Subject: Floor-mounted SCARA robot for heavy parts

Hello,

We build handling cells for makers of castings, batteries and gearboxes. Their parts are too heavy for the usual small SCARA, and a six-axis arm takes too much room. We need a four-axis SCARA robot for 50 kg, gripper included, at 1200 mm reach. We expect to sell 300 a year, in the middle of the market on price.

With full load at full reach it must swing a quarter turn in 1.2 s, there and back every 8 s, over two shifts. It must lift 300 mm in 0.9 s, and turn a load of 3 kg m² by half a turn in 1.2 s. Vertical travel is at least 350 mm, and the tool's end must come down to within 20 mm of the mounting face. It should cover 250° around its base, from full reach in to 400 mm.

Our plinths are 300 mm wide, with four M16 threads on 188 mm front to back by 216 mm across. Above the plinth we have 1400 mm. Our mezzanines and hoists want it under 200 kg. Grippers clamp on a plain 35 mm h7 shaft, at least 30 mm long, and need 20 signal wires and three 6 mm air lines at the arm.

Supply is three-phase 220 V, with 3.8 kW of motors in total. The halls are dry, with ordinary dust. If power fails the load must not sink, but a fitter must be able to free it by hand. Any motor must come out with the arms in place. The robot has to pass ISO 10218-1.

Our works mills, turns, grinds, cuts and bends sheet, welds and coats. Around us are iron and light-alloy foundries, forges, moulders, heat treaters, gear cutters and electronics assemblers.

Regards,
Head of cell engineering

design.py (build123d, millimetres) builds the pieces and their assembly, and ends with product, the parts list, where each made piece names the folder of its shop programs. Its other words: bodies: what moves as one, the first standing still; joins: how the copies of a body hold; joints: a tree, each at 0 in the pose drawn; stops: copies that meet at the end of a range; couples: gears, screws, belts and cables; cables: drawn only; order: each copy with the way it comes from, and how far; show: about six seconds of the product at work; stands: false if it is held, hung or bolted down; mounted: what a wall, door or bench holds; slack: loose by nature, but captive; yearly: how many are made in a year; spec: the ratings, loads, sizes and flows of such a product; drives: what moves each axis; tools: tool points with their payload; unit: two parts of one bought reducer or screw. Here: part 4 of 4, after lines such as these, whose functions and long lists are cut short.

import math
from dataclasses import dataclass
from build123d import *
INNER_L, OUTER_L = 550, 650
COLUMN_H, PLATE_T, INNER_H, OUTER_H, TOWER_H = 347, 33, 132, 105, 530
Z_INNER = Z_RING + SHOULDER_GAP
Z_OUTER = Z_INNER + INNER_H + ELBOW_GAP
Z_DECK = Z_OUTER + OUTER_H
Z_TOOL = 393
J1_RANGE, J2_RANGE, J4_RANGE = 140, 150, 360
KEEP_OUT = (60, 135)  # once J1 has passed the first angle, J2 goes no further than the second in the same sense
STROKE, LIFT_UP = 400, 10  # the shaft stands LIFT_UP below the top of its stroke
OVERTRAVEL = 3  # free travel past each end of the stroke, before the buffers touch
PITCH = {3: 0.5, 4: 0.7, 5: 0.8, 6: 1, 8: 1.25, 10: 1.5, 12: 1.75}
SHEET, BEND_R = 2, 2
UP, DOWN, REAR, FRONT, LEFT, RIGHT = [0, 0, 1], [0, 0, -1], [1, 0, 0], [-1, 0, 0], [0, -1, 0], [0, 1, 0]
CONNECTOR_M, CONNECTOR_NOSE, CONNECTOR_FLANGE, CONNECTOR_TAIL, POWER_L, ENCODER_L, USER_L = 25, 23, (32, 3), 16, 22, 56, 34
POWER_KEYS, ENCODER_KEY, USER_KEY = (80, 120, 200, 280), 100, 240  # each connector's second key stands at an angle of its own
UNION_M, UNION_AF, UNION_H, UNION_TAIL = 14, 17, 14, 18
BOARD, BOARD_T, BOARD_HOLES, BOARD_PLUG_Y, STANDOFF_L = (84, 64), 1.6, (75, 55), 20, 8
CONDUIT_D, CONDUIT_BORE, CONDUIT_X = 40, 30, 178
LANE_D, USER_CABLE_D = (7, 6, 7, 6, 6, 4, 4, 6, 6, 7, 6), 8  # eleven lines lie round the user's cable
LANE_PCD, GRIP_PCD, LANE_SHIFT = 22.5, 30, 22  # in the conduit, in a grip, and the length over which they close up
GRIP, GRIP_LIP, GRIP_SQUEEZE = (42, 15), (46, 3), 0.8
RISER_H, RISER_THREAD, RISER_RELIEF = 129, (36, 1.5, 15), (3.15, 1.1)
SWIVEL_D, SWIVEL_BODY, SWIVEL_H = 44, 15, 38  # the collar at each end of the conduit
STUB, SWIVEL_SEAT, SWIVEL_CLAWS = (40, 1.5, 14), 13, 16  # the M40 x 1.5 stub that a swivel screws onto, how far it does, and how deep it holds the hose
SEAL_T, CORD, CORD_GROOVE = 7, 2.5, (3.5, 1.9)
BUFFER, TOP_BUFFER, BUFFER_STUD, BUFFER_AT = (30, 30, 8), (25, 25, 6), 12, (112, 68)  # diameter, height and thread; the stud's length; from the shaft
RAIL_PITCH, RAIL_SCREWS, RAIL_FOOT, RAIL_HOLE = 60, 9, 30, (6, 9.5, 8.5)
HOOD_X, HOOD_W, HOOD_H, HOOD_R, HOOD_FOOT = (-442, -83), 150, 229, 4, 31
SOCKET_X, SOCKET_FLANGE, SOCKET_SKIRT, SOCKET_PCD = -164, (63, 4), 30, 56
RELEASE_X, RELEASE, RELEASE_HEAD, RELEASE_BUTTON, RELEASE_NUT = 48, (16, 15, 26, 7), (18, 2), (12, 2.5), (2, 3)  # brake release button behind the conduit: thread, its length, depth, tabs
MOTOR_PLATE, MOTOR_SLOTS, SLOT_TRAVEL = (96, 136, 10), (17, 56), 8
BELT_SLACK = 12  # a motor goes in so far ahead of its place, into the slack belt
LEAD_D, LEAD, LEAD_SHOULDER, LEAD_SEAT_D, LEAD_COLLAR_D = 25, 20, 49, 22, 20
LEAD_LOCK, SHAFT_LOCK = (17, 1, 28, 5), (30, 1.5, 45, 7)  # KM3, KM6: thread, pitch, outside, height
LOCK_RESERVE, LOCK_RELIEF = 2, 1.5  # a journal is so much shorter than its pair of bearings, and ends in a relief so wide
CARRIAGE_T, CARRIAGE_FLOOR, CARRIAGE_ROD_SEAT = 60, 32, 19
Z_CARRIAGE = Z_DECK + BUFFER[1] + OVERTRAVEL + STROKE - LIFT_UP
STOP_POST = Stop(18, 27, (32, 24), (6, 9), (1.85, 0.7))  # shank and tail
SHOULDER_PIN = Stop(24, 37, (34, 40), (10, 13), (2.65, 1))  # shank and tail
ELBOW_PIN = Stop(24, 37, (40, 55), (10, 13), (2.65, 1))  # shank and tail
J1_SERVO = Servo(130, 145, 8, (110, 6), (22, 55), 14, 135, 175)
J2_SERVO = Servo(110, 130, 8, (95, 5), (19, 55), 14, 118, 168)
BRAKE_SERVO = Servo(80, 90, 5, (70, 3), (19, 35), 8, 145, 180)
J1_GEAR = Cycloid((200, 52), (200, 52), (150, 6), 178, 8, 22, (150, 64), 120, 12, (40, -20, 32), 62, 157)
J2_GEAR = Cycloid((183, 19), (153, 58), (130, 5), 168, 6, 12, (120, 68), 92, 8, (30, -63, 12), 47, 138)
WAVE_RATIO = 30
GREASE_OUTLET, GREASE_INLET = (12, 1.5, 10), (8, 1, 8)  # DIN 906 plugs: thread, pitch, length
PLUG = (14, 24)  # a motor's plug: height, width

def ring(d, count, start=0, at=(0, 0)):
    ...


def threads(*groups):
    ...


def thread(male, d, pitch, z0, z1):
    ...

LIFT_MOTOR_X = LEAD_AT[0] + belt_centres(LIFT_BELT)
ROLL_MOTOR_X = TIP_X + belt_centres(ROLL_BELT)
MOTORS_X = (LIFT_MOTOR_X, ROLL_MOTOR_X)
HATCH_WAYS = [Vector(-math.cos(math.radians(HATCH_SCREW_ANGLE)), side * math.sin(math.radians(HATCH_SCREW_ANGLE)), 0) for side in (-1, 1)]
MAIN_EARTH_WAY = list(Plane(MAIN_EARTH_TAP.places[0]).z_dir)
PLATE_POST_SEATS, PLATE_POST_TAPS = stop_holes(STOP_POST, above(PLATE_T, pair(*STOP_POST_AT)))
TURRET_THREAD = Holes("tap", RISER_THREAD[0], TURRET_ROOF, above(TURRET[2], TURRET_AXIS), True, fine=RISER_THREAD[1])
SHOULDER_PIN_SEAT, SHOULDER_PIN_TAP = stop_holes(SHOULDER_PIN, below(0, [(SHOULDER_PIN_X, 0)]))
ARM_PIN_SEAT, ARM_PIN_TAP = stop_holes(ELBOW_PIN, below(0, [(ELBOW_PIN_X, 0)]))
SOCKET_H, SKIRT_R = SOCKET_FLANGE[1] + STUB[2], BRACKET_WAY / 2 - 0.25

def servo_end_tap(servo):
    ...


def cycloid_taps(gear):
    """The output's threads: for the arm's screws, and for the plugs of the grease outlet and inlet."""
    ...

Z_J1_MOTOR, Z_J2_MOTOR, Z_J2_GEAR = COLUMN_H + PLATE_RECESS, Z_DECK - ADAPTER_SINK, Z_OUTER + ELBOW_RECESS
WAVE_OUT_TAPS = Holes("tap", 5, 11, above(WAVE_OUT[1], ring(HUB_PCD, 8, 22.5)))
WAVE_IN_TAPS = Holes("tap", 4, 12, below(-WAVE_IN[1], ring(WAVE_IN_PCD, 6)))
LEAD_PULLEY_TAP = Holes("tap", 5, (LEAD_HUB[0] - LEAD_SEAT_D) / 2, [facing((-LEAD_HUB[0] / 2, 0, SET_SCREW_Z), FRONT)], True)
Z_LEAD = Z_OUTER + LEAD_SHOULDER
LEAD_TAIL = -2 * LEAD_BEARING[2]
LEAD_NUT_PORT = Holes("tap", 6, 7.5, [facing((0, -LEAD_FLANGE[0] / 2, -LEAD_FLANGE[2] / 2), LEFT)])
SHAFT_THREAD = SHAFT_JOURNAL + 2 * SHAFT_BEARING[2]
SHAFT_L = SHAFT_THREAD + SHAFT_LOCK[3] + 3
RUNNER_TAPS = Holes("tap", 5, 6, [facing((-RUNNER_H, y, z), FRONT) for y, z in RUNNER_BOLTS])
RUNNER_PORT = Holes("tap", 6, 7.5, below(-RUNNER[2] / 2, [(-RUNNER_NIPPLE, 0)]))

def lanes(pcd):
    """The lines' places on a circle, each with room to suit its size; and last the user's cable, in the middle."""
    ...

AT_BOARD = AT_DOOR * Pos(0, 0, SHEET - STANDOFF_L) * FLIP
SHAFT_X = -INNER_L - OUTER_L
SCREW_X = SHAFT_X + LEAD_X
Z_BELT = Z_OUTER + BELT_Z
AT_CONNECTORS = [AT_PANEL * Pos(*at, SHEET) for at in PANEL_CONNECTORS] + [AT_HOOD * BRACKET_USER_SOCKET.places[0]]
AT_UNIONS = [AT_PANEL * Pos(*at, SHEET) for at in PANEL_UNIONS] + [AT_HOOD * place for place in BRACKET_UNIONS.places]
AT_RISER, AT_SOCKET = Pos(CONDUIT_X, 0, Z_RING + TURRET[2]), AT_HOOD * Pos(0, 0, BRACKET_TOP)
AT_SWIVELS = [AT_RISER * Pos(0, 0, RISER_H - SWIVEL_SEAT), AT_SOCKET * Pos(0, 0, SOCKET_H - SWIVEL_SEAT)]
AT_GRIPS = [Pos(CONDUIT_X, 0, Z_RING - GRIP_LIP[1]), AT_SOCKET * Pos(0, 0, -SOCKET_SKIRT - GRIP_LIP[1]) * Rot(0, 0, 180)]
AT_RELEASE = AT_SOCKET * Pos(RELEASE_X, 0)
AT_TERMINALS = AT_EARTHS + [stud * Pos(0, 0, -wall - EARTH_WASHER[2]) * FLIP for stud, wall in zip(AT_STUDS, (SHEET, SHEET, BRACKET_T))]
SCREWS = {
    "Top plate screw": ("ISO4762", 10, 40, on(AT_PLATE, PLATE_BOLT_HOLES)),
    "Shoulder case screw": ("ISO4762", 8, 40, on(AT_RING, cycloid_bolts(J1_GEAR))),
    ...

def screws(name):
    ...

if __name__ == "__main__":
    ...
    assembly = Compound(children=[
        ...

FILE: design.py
        *screws("Cap screw"),  # Cap screw
        *screws("Elbow case screw"),  # Elbow case screw
        *screws("Elbow motor screw"),  # Elbow motor screw
        *screws("Elbow draw screw"),  # Elbow draw screw
        *screws("Adapter screw"),  # Adapter screw
        *screws("Roll reducer screw"),  # Roll reducer screw
        *screws("Reducer pulley screw"),  # Reducer pulley screw
        *screws("Hub screw"),  # Hub screw
        *screws("Spline nut screw, thread lock"),  # Spline nut screw, thread lock
        *screws("Bush screw"),  # Bush screw
        *screws("Bearing cap screw"),  # Bearing cap screw
        *screws("Brake motor screw"),  # Brake motor screw
        *screws("Motor plate screw"),  # Motor plate screw
        *screws("Tension block screw"),  # Tension block screw
        *screws("Tension screw"),  # Tension screw
        *screws("Pulley end screw"),  # Pulley end screw
        *screws("Pulley set screw"),  # Pulley set screw
        *screws("Rail screw"),  # Rail screw
        *screws("Rail block screw"),  # Rail block screw
        *screws("Ball nut screw"),  # Ball nut screw
        *screws("Retainer screw"),  # Retainer screw
        *screws("Rod top screw"),  # Rod top screw
        *screws("Rod bottom screw"),  # Rod bottom screw
        *screws("Tower foot screw"),  # Tower foot screw
        *screws("Tower top screw"),  # Tower top screw
        *screws("Shell block screw"),  # Shell block screw
        *screws("Shell screw"),  # Shell screw
        *screws("Bracket screw"),  # Bracket screw
        *screws("Hood foot screw"),  # Hood foot screw
        *screws("Hood screw"),  # Hood screw
        *screws("Socket screw"),  # Socket screw
    ])


# ================================================================ the product
WHITE, GREY, BRASS = "#f1f1ef paint", "#c4c4c4 paint", "brass"
ALU, IRON, STEEL_SHEET, ALU_SHEET, SOFT_STEEL = "aluminium 6061-T6", "cast iron", "steel DC01", "aluminium 5052-H32", "structural steel S355"


def made(material, finish, **more):
    return {"material": material, "finish": finish, **more}


def bought(name, grams, finish="bright steel", material="alloy steel", **more):
    return {"bought": name, "grams": grams, "finish": finish, "material": material, **more}


def copies(name, *numbers):
    """Copies by their numbers; all of a screw, if none is given."""
    return [f"{name}-{n}" for n in numbers or range(1, len(SCREWS[name][3]) + 1)]


def one(*names):
    return [f"{name}-1" for name in names]


def put(names, way, travel):
    return {"put": names, "from": way, "travel": travel}


def drive_in(name, way, *numbers):
    return put(copies(name, *numbers), way, SCREWS[name][2] + 2)


def stop_tail(stop):
    return thread(True, stop.tail[0], PITCH[stop.tail[0]], -stop.shank[1] - stop.relief[0], -stop.depth)


def stub_thread(top):
    return thread(True, *STUB[:2], top, top - STUB[2] + RISER_RELIEF[0])


def lock_thread(lock, face, end):
    """It begins under the bearing, behind the face that its nut presses."""
    return thread(True, *lock[:2], face - math.copysign(LOCK_RESERVE - LOCK_RELIEF, end - face), end)


MADE = {
    "Column": made(IRON, WHITE), "Hatch": made(STEEL_SHEET, WHITE), "Top plate": made("ductile iron", WHITE, threads=threads(PLATE_POST_TAPS)), "Rear box": made(STEEL_SHEET, WHITE),
    "Connector plate": made(STEEL_SHEET, "zinc steel"), "Battery door": made(STEEL_SHEET, WHITE), "Battery board": made("FR4", "green"),
    "Turret": made(ALU, WHITE, threads=threads(TURRET_THREAD)),
    "Conduit riser": made(ALU, "black paint", threads=thread(True, *RISER_THREAD[:2], -RISER_RELIEF[0], -RISER_THREAD[2]) + stub_thread(RISER_H)),
    "Stop post": made(SOFT_STEEL, BRASS, threads=stop_tail(STOP_POST)), "Stop pin": made("alloy steel 42CrMo4", BRASS, threads=stop_tail(SHOULDER_PIN)),
    "Inner arm": made(IRON, WHITE, threads=threads(SHOULDER_PIN_TAP)), "Shoulder cap": made(ALU_SHEET, WHITE), "Elbow cap": made(ALU_SHEET, WHITE),
    "Outer arm": made("aluminium A356", WHITE, threads=threads(ARM_PIN_TAP)), "Motor adapter": made(ALU, "aluminium"),
    "Motor plate": made("mild steel S235", "zinc steel"), "Tension block": made(ALU, "aluminium"),
    "Spline hub": made("steel C45", "nickel"), "Bearing cap": made("steel C45", "blackened steel"), "Bearing retainer": made("steel C45", "blackened steel"),
    "Carriage": made(ALU, "aluminium"), "Tie plate": made(ALU, "aluminium"), "Guide rod": made("hardened shaft steel", "bright steel"),
    "Tower back": made(ALU, WHITE), "Tower top": made(ALU, WHITE), "Shell block": made(ALU, "aluminium"), "Tower shell": made(ALU_SHEET, WHITE),
    "Conduit bracket": made("mild steel S235", WHITE), "Hood": made(ALU_SHEET, WHITE), "Hood side": made(ALU_SHEET, WHITE),
    "Conduit socket": made(ALU, "black paint", threads=stub_thread(SOCKET_H)),
    "Elbow stop pin": made(SOFT_STEEL, BRASS, threads=stop_tail(ELBOW_PIN)), "Block shim": made(STEEL_SHEET, "ground steel"),
}
J1_MOTOR = "AC servo motor, 130 frame, 1.3 kW, 220 V, 6.2 N m, 18.6 N m peak, 3500 rpm, keyed shaft, with 23-bit absolute encoder"
J2_MOTOR = "AC servo motor, 110 frame, 1.0 kW, 220 V, 3.2 N m, 9.6 N m peak, 5000 rpm, keyed shaft, with 23-bit absolute encoder"
BRAKE_MOTOR = "AC servo motor, 80 frame, 750 W, 220 V, 2.4 N m, 7.2 N m peak, 5000 rpm, keyed shaft, with 23-bit absolute encoder and 24 V spring brake 3.2 N m"
# Each cycloidal reducer's grease is changed in place, through the two plugs under the inner arm's caps; the strain wave unit is sealed and greased for its life.
# The reducers are ordered with the faces drawn here: gear sets and ratings of their classes, in cases to suit the arms; their insides are left out
J1_REDUCER = "cycloidal reducer 80, 81 to 1, 784 N m, with angular contact main bearings for 2500 N m of tilt and output seal"
J2_REDUCER = "cycloidal reducer 40, 81 to 1, 412 N m, with angular contact main bearings for 1600 N m of tilt and output seal"
J4_REDUCER = "strain wave reducer, large-bore hollow unit 32, 30 to 1, 54 N m, bore 43, with crossed roller bearing for 580 N m of tilt"
# The ball screw is drawn plain, without its helix and balls
BALL_SCREW = "ball screw and nut 25 x 20, thread 514 long, 14 kN, ends machined, with key"
BALL_SPLINE = "ball spline 40 with flanged nut, hollow shaft 794 long, 800 N m, ends machined"  # it is greased on its tracks, with the shaft lowered
LIFT_RAIL = "profile rail and carriage 20, long block, 21.2 kN; the rail cut to 520, with nine holes from 30 off its end"
SWIVEL = "swivel fitting for corrugated conduit 40, with locking claws, female thread M40 x 1.5"
RELEASE_SWITCH = "panel push button 16 mm, momentary, flush, 3 A"
LEAD_PAIR, SHAFT_PAIR = "angular contact ball bearing 7203, 17 x 40 x 12", "angular contact ball bearing 7006, 30 x 55 x 13"
TOP_BALLS, TIE_BALLS = "sealed ball bearing 6202, 15 x 35 x 11", "sealed ball bearing 6908, 40 x 62 x 12"
RUBBER, ALU_PART = {"finish": "black rubber", "material": "rubber NBR"}, {"finish": "aluminium", "material": "aluminium 6061"}
CONNECTOR_THREAD = thread(True, CONNECTOR_M, 1.5, -SHEET, 8)
SIGNAL_PART = {"finish": "black plastic", "material": "PA6-GF30 V0"}
BOUGHT = {
    "Shoulder motor": bought(J1_MOTOR, 5600, "black paint", "aluminium"), "Shoulder rotor": bought(J1_MOTOR, 1900, threads=threads(servo_end_tap(J1_SERVO))),
    "Elbow motor": bought(J2_MOTOR, 3700, "black paint", "aluminium"), "Elbow rotor": bought(J2_MOTOR, 1200, threads=threads(servo_end_tap(J2_SERVO))),
    "Brake motor": bought(BRAKE_MOTOR, 2700, "black paint", "aluminium"), "Brake motor rotor": bought(BRAKE_MOTOR, 700, threads=threads(servo_end_tap(BRAKE_SERVO))),
    "Shoulder reducer case": bought(J1_REDUCER, 4900, GREY), "Shoulder reducer output": bought(J1_REDUCER, 7000, threads=threads(*cycloid_taps(J1_GEAR))),
    "Shoulder reducer input": bought(J1_REDUCER, 440),
    "Elbow reducer case": bought(J2_REDUCER, 4300, GREY), "Elbow reducer output": bought(J2_REDUCER, 4800, threads=threads(*cycloid_taps(J2_GEAR))),
    "Elbow reducer input": bought(J2_REDUCER, 380),
    "Roll reducer case": bought(J4_REDUCER, 2300, "grey steel"), "Roll reducer output": bought(J4_REDUCER, 800, threads=threads(WAVE_OUT_TAPS)),
    "Roll reducer input": bought(J4_REDUCER, 750, threads=threads(WAVE_IN_TAPS)),
    "Shoulder shaft seal": bought("rotary shaft seal 40 x 62 x 7, type A, NBR", 27, **RUBBER),
    "Elbow shaft seal": bought("rotary shaft seal 30 x 47 x 7, type A, FKM", 16, "black rubber", "rubber FKM"),
    "Shoulder O-ring": {"bought": f"ORING {J1_GEAR.cord_d}x{CORD}"}, "Elbow O-ring": {"bought": f"ORING {J2_GEAR.cord_d}x{CORD}"},
    "Lift motor pulley": bought("timing pulley HTD 5M, 24 teeth, 15 mm belt, bore 19, keyway", 65, **ALU_PART),
    "Roll motor pulley": bought("timing pulley HTD 5M, 42 teeth, 15 mm belt, bore 19, keyway", 185, **ALU_PART),
    "Ball screw pulley": bought("timing pulley HTD 5M, 40 teeth, 15 mm belt, bore 22, keyway", 180, **ALU_PART, threads=threads(LEAD_PULLEY_TAP)),
    "Reducer pulley": bought("timing pulley HTD 5M, 56 teeth, 15 mm belt, bore 43, six bolt holes", 365, **ALU_PART),
    "End washer": bought("shaft end washer 28 x 6.6 x 3", 14, "blackened steel", "steel C45"),
    "Lift belt": bought("timing belt HTD 5M, 15 wide, endless, 460 long, 92 teeth", 24, "black rubber", "rubber", flexible=True),
    "Roll belt": bought("timing belt HTD 5M, 15 wide, endless, 1050 long, 210 teeth", 54, "black rubber", "rubber", flexible=True),
    "Ball screw": bought(BALL_SCREW, 2050, material="bearing steel", threads=lock_thread(LEAD_LOCK, LEAD_TAIL, LEAD_TAIL - LEAD_LOCK[3] - 3)),
    "Ball nut": bought(BALL_SCREW, 750, "grey steel", "bearing steel", threads=threads(LEAD_NUT_PORT)),
    "Grease nipple": bought("grease nipple M6, DIN 71412 A, straight", 3.1, "zinc steel", "zinc steel", threads=thread(True, 6, PITCH[6], 0, -5.5)),
    **{name: bought(f"taper screw plug DIN906 M{d}x{pitch}, steel, hexagon socket {d // 2}", grams, "blackened steel", "mild steel S235", threads=thread(True, d, pitch, 0, -length))
       for name, (d, pitch, length), grams in (("Grease outlet plug", GREASE_OUTLET, 6.9), ("Grease inlet plug", GREASE_INLET, 2.5))},
    "Lift rail": bought(LIFT_RAIL, 1150, "ground steel", "bearing steel"), "Rail block": bought(LIFT_RAIL, 390, "ground steel", "bearing steel", threads=threads(RUNNER_TAPS, RUNNER_PORT)),
    "Spline shaft": bought(BALL_SPLINE, 5450, material="bearing steel", threads=lock_thread(SHAFT_LOCK, SHAFT_THREAD, SHAFT_L)),
    "Spline nut": bought(BALL_SPLINE, 1700, material="bearing steel"),
    "Fixed bearing inner ring": bought(LEAD_PAIR, 22, material="bearing steel"), "Fixed bearing outer ring": bought(LEAD_PAIR, 43, material="bearing steel"),
    "Shaft bearing inner ring": bought(SHAFT_PAIR, 42, material="bearing steel"), "Shaft bearing outer ring": bought(SHAFT_PAIR, 75, material="bearing steel"),
    "Top bearing inner ring": bought(TOP_BALLS, 15, material="bearing steel"), "Top bearing outer ring": bought(TOP_BALLS, 30, material="bearing steel"),
    "Tie bearing inner ring": bought(TIE_BALLS, 40, material="bearing steel"), "Tie bearing outer ring": bought(TIE_BALLS, 72, material="bearing steel"),
    "Ball screw lock nut": bought("bearing lock nut KM3, M17 x 1, self-locking", 13, "blackened steel", threads=thread(False, *LEAD_LOCK[:2], 0, LEAD_LOCK[3])),
    "Shaft lock nut": bought("bearing lock nut KM6, M30 x 1.5, self-locking", 43, "blackened steel", threads=thread(False, *SHAFT_LOCK[:2], 0, SHAFT_LOCK[3])),
    "Linear bush": bought("linear ball bush 16 x 28 x 70, long, square flange, 1230 N", 190, material="bearing steel"),
    "Circlip": bought("shaft circlip DIN 471 40 x 1.75, groove 37.5 x 1.85", 6, "blackened steel", "spring steel", flexible=True),
    **{name: bought(f"polyurethane buffer {d} x {height}, 90 Shore A, with M{stud} stud", grams, "black rubber", "TPU", threads=thread(True, stud, PITCH[stud], 0, -BUFFER_STUD))
       for name, (d, height, stud), grams in (("Buffer", BUFFER, 38), ("Top buffer", TOP_BUFFER, 23))},
    "Shaft plug": bought("tube end plug for tube dia. 25 x 1-2.5", 3, "black plastic", "polyethylene"),
    **{f"{axis} power connector": bought(f"circular panel connector M23, 4 poles 28 A 630 V and 4 poles 8 A, coded {key} degrees, rear mounting M25", 75, "nickel", "zinc", threads=CONNECTOR_THREAD)
       for axis, key in zip(("Shoulder", "Elbow", "Lift", "Roll"), POWER_KEYS)},
    "Encoder connector": bought(f"circular panel connector, long shell, 24 poles, 5 A, coded {ENCODER_KEY} degrees, rear mounting M25", 60, **SIGNAL_PART, threads=CONNECTOR_THREAD),
    "User connector": bought(f"circular panel connector, 24 poles, 5 A, coded {USER_KEY} degrees, rear mounting M25", 45, **SIGNAL_PART, threads=CONNECTOR_THREAD),
    "Tool connector": bought(f"circular panel connector on an oblong foot, clip-in insert, 24 poles, 5 A, coded {USER_KEY} degrees, mounting thread M25", 50, **SIGNAL_PART,
                             threads=thread(True, CONNECTOR_M, 1.5, 0, -CONNECTOR_TAIL)),
    "Brake release switch": bought(RELEASE_SWITCH, 13.7, "stainless steel", "stainless steel 304", threads=thread(True, RELEASE[0], 1, 0, -RELEASE[1])),
    "Brake release button": bought(RELEASE_SWITCH, 2.3, "stainless steel", "stainless steel 304"),
    "Brake release nut": bought(RELEASE_SWITCH, 2.4, "nickel", "brass", threads=thread(False, RELEASE[0], 1, -RELEASE_NUT[0], -sum(RELEASE_NUT))),
    "Swivel body": bought(SWIVEL, 52, "black paint", "stainless steel 304", threads=thread(False, *STUB[:2], 0, SWIVEL_SEAT)), "Swivel cuff": bought(SWIVEL, 68, "black paint", "stainless steel 304"),
    "Connector nut": bought("lock nut M25 x 1.5", 11, "nickel", "brass", threads=thread(False, CONNECTOR_M, 1.5, 0, 5)),
    "Air union": bought("push-in bulkhead union M14 x 1 for 6 mm tube", 26, BRASS, "brass", threads=thread(True, UNION_M, 1, 0, -UNION_TAIL)),
    "Union nut": bought("lock nut M14 x 1", 4, BRASS, "brass", threads=thread(False, UNION_M, 1, 0, 4)),
    "Earth terminal": bought("ring terminal M5 for 2.5 mm2", 1.2, "tin", "copper"),
    "Serrated washer": bought("serrated lock washer DIN 6798 A 5.3", 0.3, "zinc steel", "spring steel"),
    "Cover washer": bought("serrated lock washer DIN 6798 A 4.3", 0.15, "zinc steel", "spring steel"),
    "Bonding washer": bought("serrated lock washer DIN 6798 A 6.4", 0.36, "zinc steel", "spring steel"),
    "Grommet": bought("slit push-in rubber grommet for a 38 mm hole and a cable of 6 to 7 mm", 16, **RUBBER),
    "Cable grip": bought("multi-hole cable gland insert 42, slit, twelve holes, with lip", 20, **RUBBER), "Earth nut": {"bought": "ISO4032 M5"},
    "Clinch nut": {"bought": "CLINCH M4"}, "Standoff": {"bought": f"STANDOFF M3x{STANDOFF_L}"}, "Washer": {"bought": "ISO7089 M6"},
    "Clocking dowel": {"bought": "ISO2338 6x16"}, "Foot dowel": {"bought": "ISO2338 6x16"}, "Top dowel": {"bought": "ISO2338 6x24"},
    **{name: {"bought": f"{standard} M{d}x{length}"} for name, (standard, d, length, _) in SCREWS.items()},
}
BOUGHT["Box screw"]["finish"] = WHITE  # heads painted to match the box
BOUGHT["Hatch screw"]["finish"] = "zinc steel"


def motor_group(n, pulley):
    return [{"put": copies("Motor plate", n)}, put(copies("Brake motor", n) + copies("Brake motor rotor", n), UP, 40),
            drive_in("Brake motor screw", UP, *range(4 * n - 3, 4 * n + 1)), put(one(pulley), DOWN, 40), put(copies("End washer", n), DOWN, 10), drive_in("Pulley end screw", DOWN, n)]


def mount_motor(n, group):
    four = range(4 * n - 3, 4 * n + 1)
    return [{"put": [group], "path": [[-BELT_SLACK, 0, 0], [0, 0, 50]]}, put(copies("Tension block", n), UP, 15), drive_in("Tension block screw", UP, 2 * n - 1, 2 * n),
            drive_in("Tension screw", REAR, n), *[{"put": copies("Washer", *four[k::2]), "path": [[0, 0, 3], [0, side * 40, 0]]} for k, side in enumerate((-1, 1))],
            drive_in("Motor plate screw", UP, *four)]


def earth_stud(n, outside, inside):
    return [drive_in("Earth stud", outside, n), put(copies("Serrated washer", n + 3), inside, 15), put(copies("Earth terminal", n + 3), inside, 15), put(copies("Earth nut", n), inside, 15)]


def close_reducer(joint, n, way):
    """The draw screw goes in through the grease outlet, before its plug."""
    return [put(copies(f"{joint} draw screw"), way, SCREWS[f"{joint} draw screw"][2] + 20), put(copies("Grease outlet plug", n) + copies("Grease inlet plug", n), way, 12)]


def conduit_end(n):
    return [put(copies("Swivel body", n) + copies("Swivel cuff", n), UP, 15), put(copies("Cable grip", n), DOWN, 15)]


def rings(bearing, n=1):
    return copies(f"{bearing} bearing inner ring", n) + copies(f"{bearing} bearing outer ring", n)


def reducer(joint):
    return one(*(f"{joint} reducer {part}" for part in ("case", "output", "input")))


# Service: the hood lifts off for the lift and roll motors and the belts' tension, the shell for screw, rails, spline and bushes, the rear box for the shoulder motor.
# A belt is changed over the ends of screw and shaft: the tool rests on a support, and the tower's back and top, then the carriage, lift off.
# The cable unit (turret, riser, conduit, socket and all lines with their connectors and plugs) is made up and tested on the bench, and is changed as a whole.
# Hoisting: the inner arm hangs from its two M12 threads, the outer arm from the M8 threads in its deck and in the tower's back.
#   The robot hangs, folded to J2 150, from both M12 and the tower's M8: its weight lies between the three, and the taut slings keep the joints from swinging.
# Aligning: each motor of J1 and J2 is turned in its reducer's input before its screws are tightened. One rail is set against its seat's edge and the carriage runs the other in.
#   The ball spline alone places the lift. At the foot of the stroke the bushes centre on the rods and are tightened; the gap at each rail's block is gauged,
#   and its shim ground to it within 0.02; the screws of the blocks and of the ball nut are tightened last.
# Zero: J1 and J2 each have a reamed hole in both links, whose 6 mm gauge pins touch at 0, so a bent stop loses no datum.
#   J3 is mastered on a gauge block between tie plate and spline nut, J4 with a bar through the cross hole, set square to the rods.
ORDER = [
    {"group": "shoulder drive", "steps": [
        {"put": one("Top plate")}, put(one("Shoulder shaft seal", "Shoulder O-ring") + copies("Clocking dowel", 2), UP, 20), put(reducer("Shoulder"), UP, 30), drive_in("Shoulder case screw", UP),
        put(one("Shoulder motor", "Shoulder rotor"), DOWN, 65), *close_reducer("Shoulder", 1, UP), drive_in("Shoulder motor screw", DOWN), put(copies("Stop post", 1, 2), UP, 40),
        put(copies("Serrated washer", 1, 2, 3), DOWN, 10), put(copies("Earth terminal", 1, 2, 3), DOWN, 10), drive_in("Earth screw", DOWN)]},
    {"group": "inner arm", "steps": [{"put": one("Inner arm")}, put(one("Stop pin") + copies("Clocking dowel", 3), DOWN, 60), put(copies("Clocking dowel", 4), UP, 45)]},
    {"group": "ball screw", "steps": [
        {"put": one("Ball screw", "Ball nut")}, put(rings("Top"), UP, 15),  # pressed on by its inner ring, while the bare screw stands on the anvil
        put(one("Grease nipple"), LEFT, 8), put(one("Ball screw pulley"), DOWN, 90), drive_in("Pulley set screw", FRONT)]},
    {"group": "lift motor", "steps": motor_group(1, "Lift motor pulley")},
    {"group": "roll motor", "steps": motor_group(2, "Roll motor pulley")},
    {"group": "spline hub", "steps": [{"put": one("Spline hub")}, put(copies("Clocking dowel", 6), UP, 10)]},
    {"group": "tower back", "steps": [
        {"put": one("Tower back")}, *[put(copies("Lift rail", n) + copies("Rail block", n), FRONT, 10) for n in (1, 2)], put(copies("Rail screw", *range(1, 8), *range(10, 17)), FRONT, 27),
        {**put(copies("Rail screw", 8, 9, 17, 18), FRONT, 27), "aside": {block: [0, 0, -2 * RAIL_PITCH] for block in copies("Rail block", 1, 2)}}, put(copies("Grease nipple", 2, 3), DOWN, 8)]},
    {"group": "outer arm", "steps": [
        {"put": one("Outer arm")}, put(reducer("Roll"), DOWN, 65), drive_in("Roll reducer screw", DOWN), put(one("Reducer pulley"), UP, 55), drive_in("Reducer pulley screw", UP),
        put(["@spline hub"], DOWN, 10), drive_in("Hub screw", DOWN), put(copies("Linear bush", 1, 2), DOWN, 80), drive_in("Bush screw", DOWN),
        put(rings("Fixed", 1), DOWN, 55), put(rings("Fixed", 2), DOWN, 45), put(["@ball screw"], UP, 95), put(one("Ball screw lock nut"), DOWN, 30),
        put(one("Bearing cap"), DOWN, 30), drive_in("Bearing cap screw", DOWN),
        *[{"put": one(belt), "in_place": "threaded"} for belt in ("Lift belt", "Roll belt")],  # laid slack into the deck's opening, over the driven pulleys
        *mount_motor(1, "@lift motor"), *mount_motor(2, "@roll motor"),
        put(copies("Buffer", 1, 2), UP, 15), put(one("Spline shaft", "Spline nut"), DOWN, 650), drive_in("Spline nut screw, thread lock", DOWN),
        put(one("Carriage"), UP, 115), drive_in("Ball nut screw", DOWN), put(rings("Shaft", 1), UP, 40), put(rings("Shaft", 2), UP, 30), put(one("Shaft lock nut"), UP, 15),
        put(one("Bearing retainer"), UP, 15), drive_in("Retainer screw", UP), put(one("Shaft plug"), UP, 15),
        put(copies("Guide rod", 1, 2), DOWN, 570), put(copies("Rod top screw"), UP, 60), put(copies("Top buffer", 1, 2), UP, 15),
        put(copies("Circlip", 1), DOWN, 65), put(rings("Tie"), DOWN, 65), put(copies("Circlip", 2), DOWN, 55), put(one("Tie plate"), DOWN, 65), drive_in("Rod bottom screw", DOWN),
        put(copies("Foot dowel", 1, 2), UP, 10), put(["@tower back"], UP, 540), drive_in("Tower foot screw", DOWN),
        put(copies("Block shim", 1), LEFT, 50), put(copies("Block shim", 2), RIGHT, 50), drive_in("Rail block screw", FRONT), put(one("Tower top"), UP, 50),
        put(copies("Top dowel", 1, 2), REAR, 26), drive_in("Tower top screw", REAR), put(copies("Shell block", 1, 2), UP, 10), put(copies("Shell block screw"), UP, 35),
        put(one("Elbow shaft seal", "Elbow O-ring") + copies("Clocking dowel", 5), DOWN, 30), put(reducer("Elbow"), DOWN, 80), drive_in("Elbow case screw", DOWN),
        put(one("Motor adapter"), UP, 30), put(one("Elbow motor", "Elbow rotor"), UP, 75), put(copies("Elbow motor screw"), UP, 185), *close_reducer("Elbow", 2, DOWN), drive_in("Adapter screw", UP),
        put(one("Elbow stop pin"), DOWN, 75)]},
    {"group": "conduit bracket", "steps": [
        {"put": one("Conduit bracket")}, put(one("Tool connector") + copies("Air union", 4, 5, 6), UP, 20), put(one("Brake release switch", "Brake release button"), UP, 35),
        put(copies("Connector nut", 7) + copies("Union nut", 4, 5, 6) + one("Brake release nut"), DOWN, 32), *earth_stud(3, REAR, FRONT)]},
    # The cable unit's two ends; the order has no step for the conduit and the lines between them
    {"group": "turret", "steps": [{"put": one("Turret")}, put(one("Conduit riser"), UP, 20), *conduit_end(1)]},
    {"group": "conduit socket", "steps": [{"put": one("Conduit socket")}, *conduit_end(2)]},
    {"group": "hood", "steps": [{"put": one("Hood")}, put(copies("Hood side", 1), LEFT, 10), put(copies("Hood side", 2), RIGHT, 10)]},
    {"group": "rear box", "steps": [{"put": one("Rear box")}, put(copies("Clinch nut", *range(1, 9)), FRONT, 5), *earth_stud(2, DOWN, UP)]},
    # The connectors hang out of the box on their lines' loops while they go into the plate.
    {"group": "connector plate", "steps": [
        {"put": one("Connector plate")}, put(copies("Air union", 1, 2, 3), REAR, 20), put(copies("Union nut", 1, 2, 3), FRONT, 20), *earth_stud(1, REAR, FRONT),
        put(one(*(f"{kind} connector" for kind in ("Shoulder power", "Elbow power", "Lift power", "Roll power", "Encoder", "User"))), FRONT, 60), put(copies("Connector nut", *range(1, 7)), REAR, 60)]},
    {"group": "battery door", "steps": [{"put": one("Battery door")}, put(copies("Standoff", 1, 2, 3, 4), REAR, 10), put(one("Battery board"), FRONT, 10), drive_in("Board screw", FRONT)]},
    {"put": one("Column")}, put(copies("Bonding washer", 1), MAIN_EARTH_WAY, 5), put(copies("Washer", 9), MAIN_EARTH_WAY, 5), drive_in("Main earth screw", MAIN_EARTH_WAY),
    put(copies("Clocking dowel", 1), UP, 10), put(["@shoulder drive"], UP, 190), drive_in("Top plate screw", UP),
    put(["@inner arm"], UP, 50), drive_in("Shoulder output screw", UP), put(one("Shoulder cap"), UP, 10), drive_in("Cap screw", UP, *range(1, 7)),
    put(["@outer arm"], UP, 40), drive_in("Elbow output screw", DOWN), put(one("Elbow cap"), DOWN, 10), drive_in("Cap screw", DOWN, *range(7, 13)),
    put(["@conduit bracket"], UP, 30), put(copies("Bonding washer", 2, 3), UP, 5), drive_in("Bracket screw", UP),
    put(["@turret"], UP, 10), put(copies("Turret screw"), UP, 60), put(["@conduit socket"], UP, 40), drive_in("Socket screw", UP), put(copies("Grommet", 1, 2), REAR, 10),
    put(["@hood"], UP, 275), drive_in("Hood foot screw", UP), put(copies("Cover washer", 3), UP, 5), drive_in("Hood screw", UP),
    put(one("Tower shell"), FRONT, 290), drive_in("Shell screw", LEFT, *range(1, 8)), drive_in("Shell screw", RIGHT, *range(8, 15)),
    put(["@rear box"], REAR, 120), drive_in("Box screw", LEFT, 1, 2, 3), drive_in("Box screw", RIGHT, 4, 5, 6),
    put(["@connector plate", "@battery door"], REAR, 30), put(copies("Cover washer", 2), REAR, 5), drive_in("Panel screw", REAR),
    put(one("Hatch"), FRONT, 30), put(copies("Cover washer", 1), list(HATCH_WAYS[0]), 5), drive_in("Hatch screw", list(HATCH_WAYS[0]), 1, 2, 3), drive_in("Hatch screw", list(HATCH_WAYS[1]), 4, 5, 6),
]


def all_of(*names):
    return [copy for name in names for copy in copies(name)]


BODIES = {
    "base": one("Column"),
    "shoulder rotor": one("Shoulder rotor", "Shoulder reducer input", "Shoulder draw screw"),
    "inner arm": one("Inner arm", "Shoulder reducer output", "Elbow reducer output", "Shoulder cap", "Elbow cap", "Stop pin") + copies("Clocking dowel", 3, 4)
    + copies("Grease outlet plug", 1, 2) + copies("Grease inlet plug", 1, 2) + all_of("Shoulder output screw", "Elbow output screw", "Cap screw"),
    "elbow rotor": one("Elbow rotor", "Elbow reducer input", "Elbow draw screw"),
    "outer arm": one("Outer arm", "Elbow reducer case", "Elbow shaft seal", "Elbow O-ring", "Motor adapter", "Elbow motor", "Lift belt", "Roll belt", "Bearing cap", "Top bearing outer ring",
                     "Roll reducer case", "Tower back", "Tower top", "Tower shell", "Conduit bracket", "Hood", "Conduit socket", "Tool connector", "Brake release switch", "Brake release nut", "Elbow stop pin")
    + [copy for name in ("Motor plate", "Brake motor", "Tension block", "Fixed bearing outer ring", "Linear bush", "Lift rail", "Foot dowel", "Top dowel", "Shell block", "Hood side", "Grommet")
       for copy in copies(name, 1, 2)]
    + copies("Cable grip", 2) + copies("Swivel body", 2) + copies("Clocking dowel", 5) + copies("Washer", *range(1, 9)) + copies("Buffer", 1, 2)
    + copies("Connector nut", 7) + copies("Air union", 4, 5, 6) + copies("Union nut", 4, 5, 6)
    + copies("Earth stud", 3) + copies("Earth nut", 3) + copies("Earth terminal", 6) + copies("Serrated washer", 6) + copies("Cover washer", 3) + copies("Bonding washer", 2, 3)
    + all_of("Elbow case screw", "Elbow motor screw", "Adapter screw", "Roll reducer screw", "Bush screw", "Bearing cap screw", "Brake motor screw", "Motor plate screw", "Tension block screw",
             "Tension screw", "Rail screw", "Tower foot screw", "Tower top screw", "Shell block screw", "Shell screw", "Bracket screw", "Hood foot screw", "Hood screw", "Socket screw"),
    "lift rotor": one("Brake motor rotor", "Lift motor pulley", "End washer", "Pulley end screw"),
    "ball screw": one("Ball screw", "Ball screw pulley", "Pulley set screw", "Ball screw lock nut", "Top bearing inner ring") + copies("Fixed bearing inner ring", 1, 2),
    "carriage": one("Carriage", "Ball nut", "Bearing retainer", "Tie plate", "Tie bearing outer ring") + copies("Grease nipple", 1, 2, 3)
    + [copy for name in ("Guide rod", "Rail block", "Block shim", "Top buffer", "Shaft bearing outer ring") for copy in copies(name, 1, 2)]
    + all_of("Ball nut screw", "Rail block screw", "Retainer screw", "Rod top screw", "Rod bottom screw"),
    "roll rotor": copies("Brake motor rotor", 2) + one("Roll motor pulley") + copies("End washer", 2) + copies("Pulley end screw", 2),
    "wave generator": one("Roll reducer input", "Reducer pulley") + all_of("Reducer pulley screw"),
    "spline hub": one("Roll reducer output", "Spline hub", "Spline nut") + copies("Clocking dowel", 6) + all_of("Hub screw", "Spline nut screw, thread lock"),
    "shaft": one("Spline shaft", "Shaft plug", "Shaft lock nut", "Tie bearing inner ring") + copies("Circlip", 1, 2) + copies("Shaft bearing inner ring", 1, 2),
    "base cuff": copies("Swivel cuff", 1), "hood cuff": copies("Swivel cuff", 2), "release button": one("Brake release button"),
}


def hinge(name, carrier, moves, x, z, turn=None):
    return {"name": name, "type": "hinge", "on": carrier, "moves": moves, "at": [x, 0, z], "axis": UP, **({"range": [-turn, turn]} if turn else {})}


# The conduit's arch, from cuff to cuff: body, x, z and its heading in degrees from +x toward +z.
HARNESS_X, _, Z_SOCKET = AT_SOCKET.position
Z_CUFFS, HOOD_DROP = [place.position.Z + SWIVEL_H for place in AT_SWIVELS], Z_SOCKET - SOCKET_SKIRT - GRIP_LIP[1] - 2
ARCH = [("base", CONDUIT_X, Z_CUFFS[0], 90), ("base", 173, 750, 99), ("inner arm", 35, 944, 139), ("inner arm", -258, 1122, 159),
        ("inner arm", -534, 1160, 187), ("outer arm", -692, 1092, 237), ("outer arm", HARNESS_X, Z_CUFFS[1], 270)]
HOSE = [("base cuff", CONDUIT_X, Z_CUFFS[0] - SWIVEL_CLAWS, 90), *ARCH, ("hood cuff", HARNESS_X, Z_CUFFS[1] - SWIVEL_CLAWS, 270)]
LIFT_LANES, ROLL_LANES, ELBOW_LANES, AIR_LANES, RELEASE_LANE, EARTH_LANE, USER_LANE = (0, 1), (2, 3), (9, 4), (8, 7, 10), 5, 6, 11  # a motor's power first, then its encoder


def along(way, lane=(0, 0)):
    return [[body, [x + lane[0] * math.sin(a), lane[1], z - lane[0] * math.cos(a)], [math.cos(a), 0, math.sin(a)]]
            for body, x, z, a in ((body, x, z, math.radians(heading)) for body, x, z, heading in way)]


def in_conduit(k):
    """From the top plate, up the riser and over the arch into the hood; the lines lie wider apart in the grips."""
    low, high = (grip.position.Z + GRIP[1] for grip in AT_GRIPS)
    return (along([("base", CONDUIT_X, COLUMN_H + 10, 90), ("base", CONDUIT_X, low, 90)], lanes(GRIP_PCD)[k])
            + along([("base", CONDUIT_X, low + LANE_SHIFT, 90), *ARCH, ("outer arm", HARNESS_X, high + LANE_SHIFT, 270)], lanes(LANE_PCD)[k])
            + along([("outer arm", HARNESS_X, high, 270), ("outer arm", HARNESS_X, HOOD_DROP, 270)], lanes(GRIP_PCD)[k]))


def from_panel(place, tail, pin=(0, 0)):
    return ["base", list((place * Pos(*pin, -tail)).position), FRONT]


def service_loop(start, level):
    """From a connector in a half turn over the column's floor, under the motor: the slack on which the connector plate and the box draw out."""
    z, (row, column) = 68 + 8 * level, divmod(level, 4)
    y = -48 - 9 * (column - 1)
    return [start, ["base", [75, 45, z], FRONT], ["base", [30, 0, z], LEFT], ["base", [75, -45, z], REAR], ["base", [152 - 10 * row, y, z + 55], UP]]


def up_the_box(start, k):
    """Up the rear box, clear of the board, and through the conduit in lane k."""
    u, v = lanes(GRIP_PCD)[k]
    return [*service_loop(start, k), ["base", [155 + u, v, 290], UP], *in_conduit(k)]


def to_shoulder_motor(start, plug, level):
    z = Z_J1_MOTOR - plug
    return [*service_loop(start, level), ["base", [J1_SERVO.frame / 2 + PLUG[0] + 8, 0, z], FRONT], ["base", [J1_SERVO.frame / 2 + PLUG[0], 0, z], FRONT]]


def to_elbow_motor(plug):
    z = Z_J2_MOTOR + plug
    return [["outer arm", [HOOD_X[1] - INNER_L - 16, 0, z], REAR], ["outer arm", [-INNER_L - J2_SERVO.frame / 2 - PLUG[0], 0, z], REAR]]


def to_brake_motor(n, plug):
    x, y, z = MOTORS_X[n] - INNER_L + PLUG[1] / 2, BRAKE_SERVO.frame / 2 + PLUG[0] / 2, Z_DECK + MOTOR_PLATE[2] + plug
    past_roll_motor = [["outer arm", [ROLL_MOTOR_X - INNER_L + k, y + 3, z - 23], FRONT] for k in (35, -25)]
    return (past_roll_motor if n == 0 else []) + [["outer arm", [x, y, z], FRONT]]

def to_hood_top(k, place, tail):
    """Down out of the grip, and up in a half circle into a fitting of the bracket."""
    (u, v), end = lanes(GRIP_PCD)[k], (place * Pos(0, 0, -tail)).position
    start, turned_up = Vector(HARNESS_X - u, v, HOOD_DROP), Vector(end.X, end.Y, HOOD_DROP)
    across = turned_up - start
    return [["outer arm", list(start + across / 2 - Vector(0, 0, across.length / 2)), list(across.normalized())], ["outer arm", list(turned_up), UP], ["outer arm", list(end), UP]]


def at_terminal(n, way, body="base"):
    """A lead's end in its ring terminal; way is 1 where it leaves and -1 where it arrives."""
    return [body, list((AT_TERMINALS[n - 1] * Pos(18, 0, 2.5)).position), list(way * Plane(AT_TERMINALS[n - 1]).x_dir)]


def cable(d, colour, through):
    return {"d": d, "finish": f"{colour} rubber", "through": through}


POWER_PINS, RELEASE_PINS = [from_panel(place, CONNECTOR_TAIL) for place in AT_CONNECTORS[:4]], from_panel(AT_CONNECTORS[2], CONNECTOR_TAIL, (8, 0))
ENCODER_PINS = [from_panel(AT_CONNECTORS[4], CONNECTOR_TAIL, pin) for pin in ring(13, 4, 45) + [(0, 0)]]
MOTOR_LANES = (ELBOW_LANES, LIFT_LANES, ROLL_LANES)
MOTOR_ENDS = [[to_elbow_motor(J2_SERVO.plugs[k]), to_brake_motor(0, BRAKE_SERVO.plugs[k]), to_brake_motor(1, BRAKE_SERVO.plugs[k])] for k in (0, 1)]
BOARD_PLUG = (AT_BOARD * Pos(0, BOARD_PLUG_Y, BOARD_T)).position

product = {
    "name": "Heavy-payload SCARA robot, 50 kg, 1200 mm",
    "yearly": 300,
    "pieces": {**{name: {"folder": name.lower().replace(" ", "_"), **piece} for name, piece in MADE.items()}, **BOUGHT},
    "bodies": BODIES,
    "joins": [[f"Clinch nut-{n}", "Rear box-1", "press"] for n in range(1, 9)] + [[f"Standoff-{n}", "Battery door-1", "press"] for n in range(1, 5)]
    + [[f"Hood side-{n}", "Hood-1", "weld"] for n in (1, 2)]  # TIG corner seams, dressed
    + [[f"Foot dowel-{n}", "Outer arm-1", "press"] for n in (1, 2)] + [[f"Top dowel-{n}", "Tower back-1", "press"] for n in (1, 2)]
    + [[f"Grommet-{n}", "Conduit bracket-1", "press"] for n in (1, 2)] + [["Cable grip-1", "Turret-1", "press"], ["Cable grip-2", "Conduit socket-1", "press"]]
    + [[f"Clocking dowel-{n + 1}", f"{piece}-1", "press"] for n, piece in enumerate(("Column", "Top plate", "Inner arm", "Inner arm", "Outer arm", "Spline hub"))]
    + [["Shoulder shaft seal-1", "Top plate-1", "press"], ["Elbow shaft seal-1", "Outer arm-1", "press"], ["Top bearing inner ring-1", "Ball screw-1", "press"],
       ["Shaft plug-1", "Spline shaft-1", "press"], ["Circlip-1", "Spline shaft-1", "snap"], ["Circlip-2", "Spline shaft-1", "snap"]],
    "joints": [
        hinge("J1", "base", "inner arm", 0, Z_INNER, J1_RANGE), hinge("J2", "inner arm", "outer arm", -INNER_L, Z_OUTER, J2_RANGE),
        {"name": "J3", "type": "slide", "on": "outer arm", "moves": "carriage", "at": [SHAFT_X, 0, Z_CARRIAGE], "axis": UP, "range": [LIFT_UP - STROKE, LIFT_UP]},
        hinge("J4", "carriage", "shaft", SHAFT_X, Z_CARRIAGE + CARRIAGE_FLOOR, J4_RANGE),
        hinge("shoulder rotor", "base", "shoulder rotor", 0, Z_J1_MOTOR), hinge("elbow rotor", "outer arm", "elbow rotor", -INNER_L, Z_J2_MOTOR),
        hinge("ball screw", "outer arm", "ball screw", SCREW_X, Z_LEAD), hinge("lift rotor", "outer arm", "lift rotor", LIFT_MOTOR_X - INNER_L, Z_BELT),
        hinge("spline hub", "outer arm", "spline hub", SHAFT_X, Z_OUTER), hinge("wave generator", "outer arm", "wave generator", SHAFT_X, Z_BELT),
        hinge("roll rotor", "outer arm", "roll rotor", ROLL_MOTOR_X - INNER_L, Z_BELT),
        {**hinge("base swivel", "base", "base cuff", CONDUIT_X, Z_CUFFS[0]), "slack": True}, {**hinge("hood swivel", "outer arm", "hood cuff", HARNESS_X, Z_CUFFS[1]), "slack": True},
        {"name": "brake release", "type": "slide", "on": "outer arm", "moves": "release button", "at": list(AT_RELEASE.position), "axis": DOWN, "range": [0, RELEASE_BUTTON[1]]}],
    # J1 and J2 end at the controller's limits; their pins meet the posts at 141.7 degrees and the inner arm's flank at 155.9.
    # The ranges hold but for the dead zone behind the base, KEEP_OUT: it keeps lift and outer arm 15 clear of the rear box, its mated plugs and the conduit.
    # Toward the ends of both ranges the controller lowers the speed to what it can still brake from; a stop takes about 250 J, what is left of J1 at 100 degrees a second.
    #   It takes them by bending, and is changed afterwards. A post bends by 32 degrees under 36 kN and ends J1 at 147, short of the riser at 149; the hardened pin stays straight.
    #   The elbow's pin bends by 13 degrees under 45 kN and ends J2 at 158. The seats then bear 380 MPa in the top plate, 250 in the inner arm and 150 in the outer arm, and keep their size.
    # J3 runs OVERTRAVEL past each end before its buffers touch. From 750 mm/s with 50 kg they give 8.6 mm below (45 J) and 7.5 mm above (29 J);
    #   the blocks stay on their rails for 10.9 mm of that, and clear of deck and tower top for 12.9.
    "stops": [{"joint": "J3", "at": LIFT_UP - STROKE - OVERTRAVEL, "between": one("Carriage", "Buffer")}, {"joint": "J3", "at": LIFT_UP + OVERTRAVEL, "between": one("Top buffer", "Tower top")}],
    "couples": [
        {"follows": "shoulder rotor", "drive": "J1", "ratio": J1_GEAR.ratio, "between": one("Shoulder reducer input", "Shoulder reducer output"), "unit": True},
        {"follows": "elbow rotor", "drive": "J2", "ratio": -J2_GEAR.ratio, "between": one("Elbow reducer input", "Elbow reducer output"), "unit": True},
        {"follows": "ball screw", "drive": "J3", "ratio": -360 / LEAD, "between": one("Ball screw", "Ball nut"), "unit": True},
        {"follows": "lift rotor", "drive": "ball screw", "between": one("Lift motor pulley", "Ball screw pulley"), "belt": "Lift belt-1"},
        # The ball spline is no gearing: its nut turns the shaft through four rows of balls, and lets it slide
        {"follows": "spline hub", "drive": "J4", "ratio": 1, "between": one("Spline nut", "Spline shaft"), "unit": True},
        {"follows": "wave generator", "drive": "spline hub", "ratio": -WAVE_RATIO, "between": one("Roll reducer input", "Roll reducer output"), "unit": True},
        {"follows": "roll rotor", "drive": "wave generator", "between": one("Roll motor pulley", "Reducer pulley"), "belt": "Roll belt-1"}],
    # Each speed is its axis's top speed. With 50 kg the controller holds the tool to 10 m/s2 in the plane and 5 m/s2 in the lift, and each drive within its peak:
    #   then the roll reducer's bearing takes 300 of its 580 N m of tilt, the elbow's 1100 of 1600 and the shoulder's 1950 of 2500. J3's peak is for a stop or a collision.
    "drives": [
        {"joint": "J1", "by": one("Shoulder motor", "Shoulder rotor"), "rated": 400, "peak": 1000, "speed": 225},
        {"joint": "J2", "by": one("Elbow motor", "Elbow rotor"), "rated": 200, "peak": 500, "speed": 300},
        {"joint": "J3", "by": one("Brake motor", "Brake motor rotor"), "rated": 950, "peak": 2000, "speed": 750, "brake": True},
        {"joint": "J4", "by": copies("Brake motor", 2) + copies("Brake motor rotor", 2), "rated": 50, "peak": 100, "speed": 600, "brake": True}],
    "tools": [{"on": "Spline shaft-1", "at": [SHAFT_X, 0, Z_TOOL], "payload_kg": 50}],
    # The controller stands in its own cabinet; all rails reach the robot through the connector plate, where no plug fits another's connector.
    #   Motors, three-phase 220 V from four servo drives, each through a power connector of its own (28 A a pole) and with its earth core:
    #     J1 drive 7.5 A, 22 A peak, 4 x 1.5 mm2; J2 drive 5.5 A, 16 A peak, 4 x 0.75 mm2; J3 and J4 drives 4.4 A, 13 A peak, 4 x 0.75 mm2 each.
    #   Brakes, 24 V 0.5 A each, from the J3 and J4 drives' brake outputs: one pair in each of their motor cables.
    #   Brake release, 24 V 0.05 A from the cabinet's control supply, through the two spare poles of J3's connector to the button behind the conduit:
    #     while it is held, a relay feeds both brakes past the drives and the emergency stop, and J3's shorted windings let the shaft sink slowly.
    #   Encoders, 5 V 0.15 A each and an RS-485 pair, from each drive's encoder input, through the encoder connector: four shielded cables.
    #   Encoder back-up, 3.6 V 0.2 mA, from the two cells on the battery board: one two-core lead, which joins the encoder cables at their connector.
    #   Tool: 24 wires of 24 V 1 A between the user and the tool connector, and three 6 mm air tubes for 0.6 MPa between the unions.
    #   Earth: a fixed lead of 10 mm2 from the cabinet to the main earth screw in the foot, whatever plug is out; the column earths the top plate on its bare flange.
    #     From there three leads of 2.5 mm2, each on screws of its own, go to the connector plate, the rear box and the conduit bracket.
    #     Serrated washers carry the earth on to hatch, battery door, hood and outer arm.
    #   Each drive guards its motor against overload and short circuit.
    #   The emergency stop is wired to the cabinet, in stop category 1: the drives brake all axes at peak torque, then lose their torque on two channels, and the brakes drop.
    #     Without power, or on a fault, each drive shorts its motor's windings through resistors, which brakes J1 and J2.
    # In the conduit each line is a sleeved bundle of thin-walled single cores, those of motors and encoders under a braid; it twists by 140 degrees a metre at most between the grips.
    # Each cable of several cores is one line here
    # The first line is the corrugated conduit, a hose round the twelve others; it stands free between its two swivels, and its middle only follows the inner arm here
    "cables": [
        cable(CONDUIT_D, "black", along(HOSE)),
        cable(9, "orange", to_shoulder_motor(POWER_PINS[0], J1_SERVO.plugs[0], -1)), cable(6, "green", to_shoulder_motor(ENCODER_PINS[0], J1_SERVO.plugs[1], -2)),
        *[cable(LANE_D[lane[0]], "orange", up_the_box(POWER_PINS[n + 1], lane[0]) + MOTOR_ENDS[0][n]) for n, lane in enumerate(MOTOR_LANES)],
        *[cable(LANE_D[lane[1]], "green", up_the_box(ENCODER_PINS[n + 1], lane[1]) + MOTOR_ENDS[1][n]) for n, lane in enumerate(MOTOR_LANES)],
        *[cable(LANE_D[k], "blue", up_the_box(from_panel(AT_UNIONS[n], UNION_TAIL), k) + to_hood_top(k, AT_UNIONS[n + 3], UNION_TAIL)) for n, k in enumerate(AIR_LANES)],
        cable(USER_CABLE_D, "grey", up_the_box(from_panel(AT_CONNECTORS[5], CONNECTOR_TAIL), USER_LANE) + to_hood_top(USER_LANE, AT_CONNECTORS[6], CONNECTOR_TAIL)),
        cable(LANE_D[RELEASE_LANE], "white", up_the_box(RELEASE_PINS, RELEASE_LANE) + to_hood_top(RELEASE_LANE, AT_RELEASE, RELEASE[2] + RELEASE[3])),
        cable(4, "red", [ENCODER_PINS[4], ["base", [180, 66, 150], UP], ["base", [178, 66, 290], UP], ["base", [178, 46, 312], LEFT], ["base", [178, 26, 285], DOWN],
                         ["base", [178, 6, 216], LEFT], ["base", [178, -14, BOARD_PLUG.Z - 24], UP], ["base", list(BOARD_PLUG), REAR]]),  # a loop lets the door swing out
        cable(LANE_D[EARTH_LANE], "yellow", [at_terminal(1, 1), ["base", [158, -20, 336], RIGHT], *in_conduit(EARTH_LANE), ["outer arm", [HARNESS_X + 30, -25, HOOD_DROP - 28], [0.6, -0.8, 0]],
                                             ["outer arm", [HARNESS_X + 55, -45, HOOD_DROP - 18], REAR], at_terminal(6, -1, "outer arm")]),
        cable(LANE_D[EARTH_LANE], "yellow", [at_terminal(2, 1), ["base", [165, -25, 315], DOWN], ["base", [135, -20, 200], DOWN], ["base", [135, 10, 170], RIGHT], ["base", [150, 45, 215], UP],
                                             ["base", [175, 55, 240], REAR], ["base", [200, 50, 215], DOWN], at_terminal(4, -1)]),
        cable(LANE_D[EARTH_LANE], "yellow", [at_terminal(3, 1), ["base", [180, -30, 318], DOWN], ["base", [135, -60, 200], DOWN], ["base", [150, -30, 42], RIGHT], at_terminal(5, -1)])],
    "order": ORDER,
    "show": [{"move": {"J1": 50, "J2": 60, "J4": -110}, "seconds": 1.2}, {"move": {"J3": -330}, "seconds": 0.7}, {"move": {"J3": 0}, "seconds": 0.7},
             {"move": {"J1": -45, "J2": -95, "J4": 230}, "seconds": 1.6}, {"move": {"J3": -330}, "seconds": 0.7}, {"move": {"J3": 0}, "seconds": 0.7},
             {"move": {"J1": 0, "J2": 0, "J4": 0}, "seconds": 1.2}],
    "stands": False,
    "mounted": one("Column"),
    "spec": {"grams": 170000, "volts": 220, "watts": 3800, "keep_out": [{"J1": [way * KEEP_OUT[0], way * J1_RANGE], "J2": [way * KEEP_OUT[1], way * J2_RANGE]} for way in (1, -1)],
             "loads": [{"on": "Spline shaft-1", "newtons": 490, "way": DOWN, "at": [SHAFT_X, 0, Z_TOOL]}]},
}
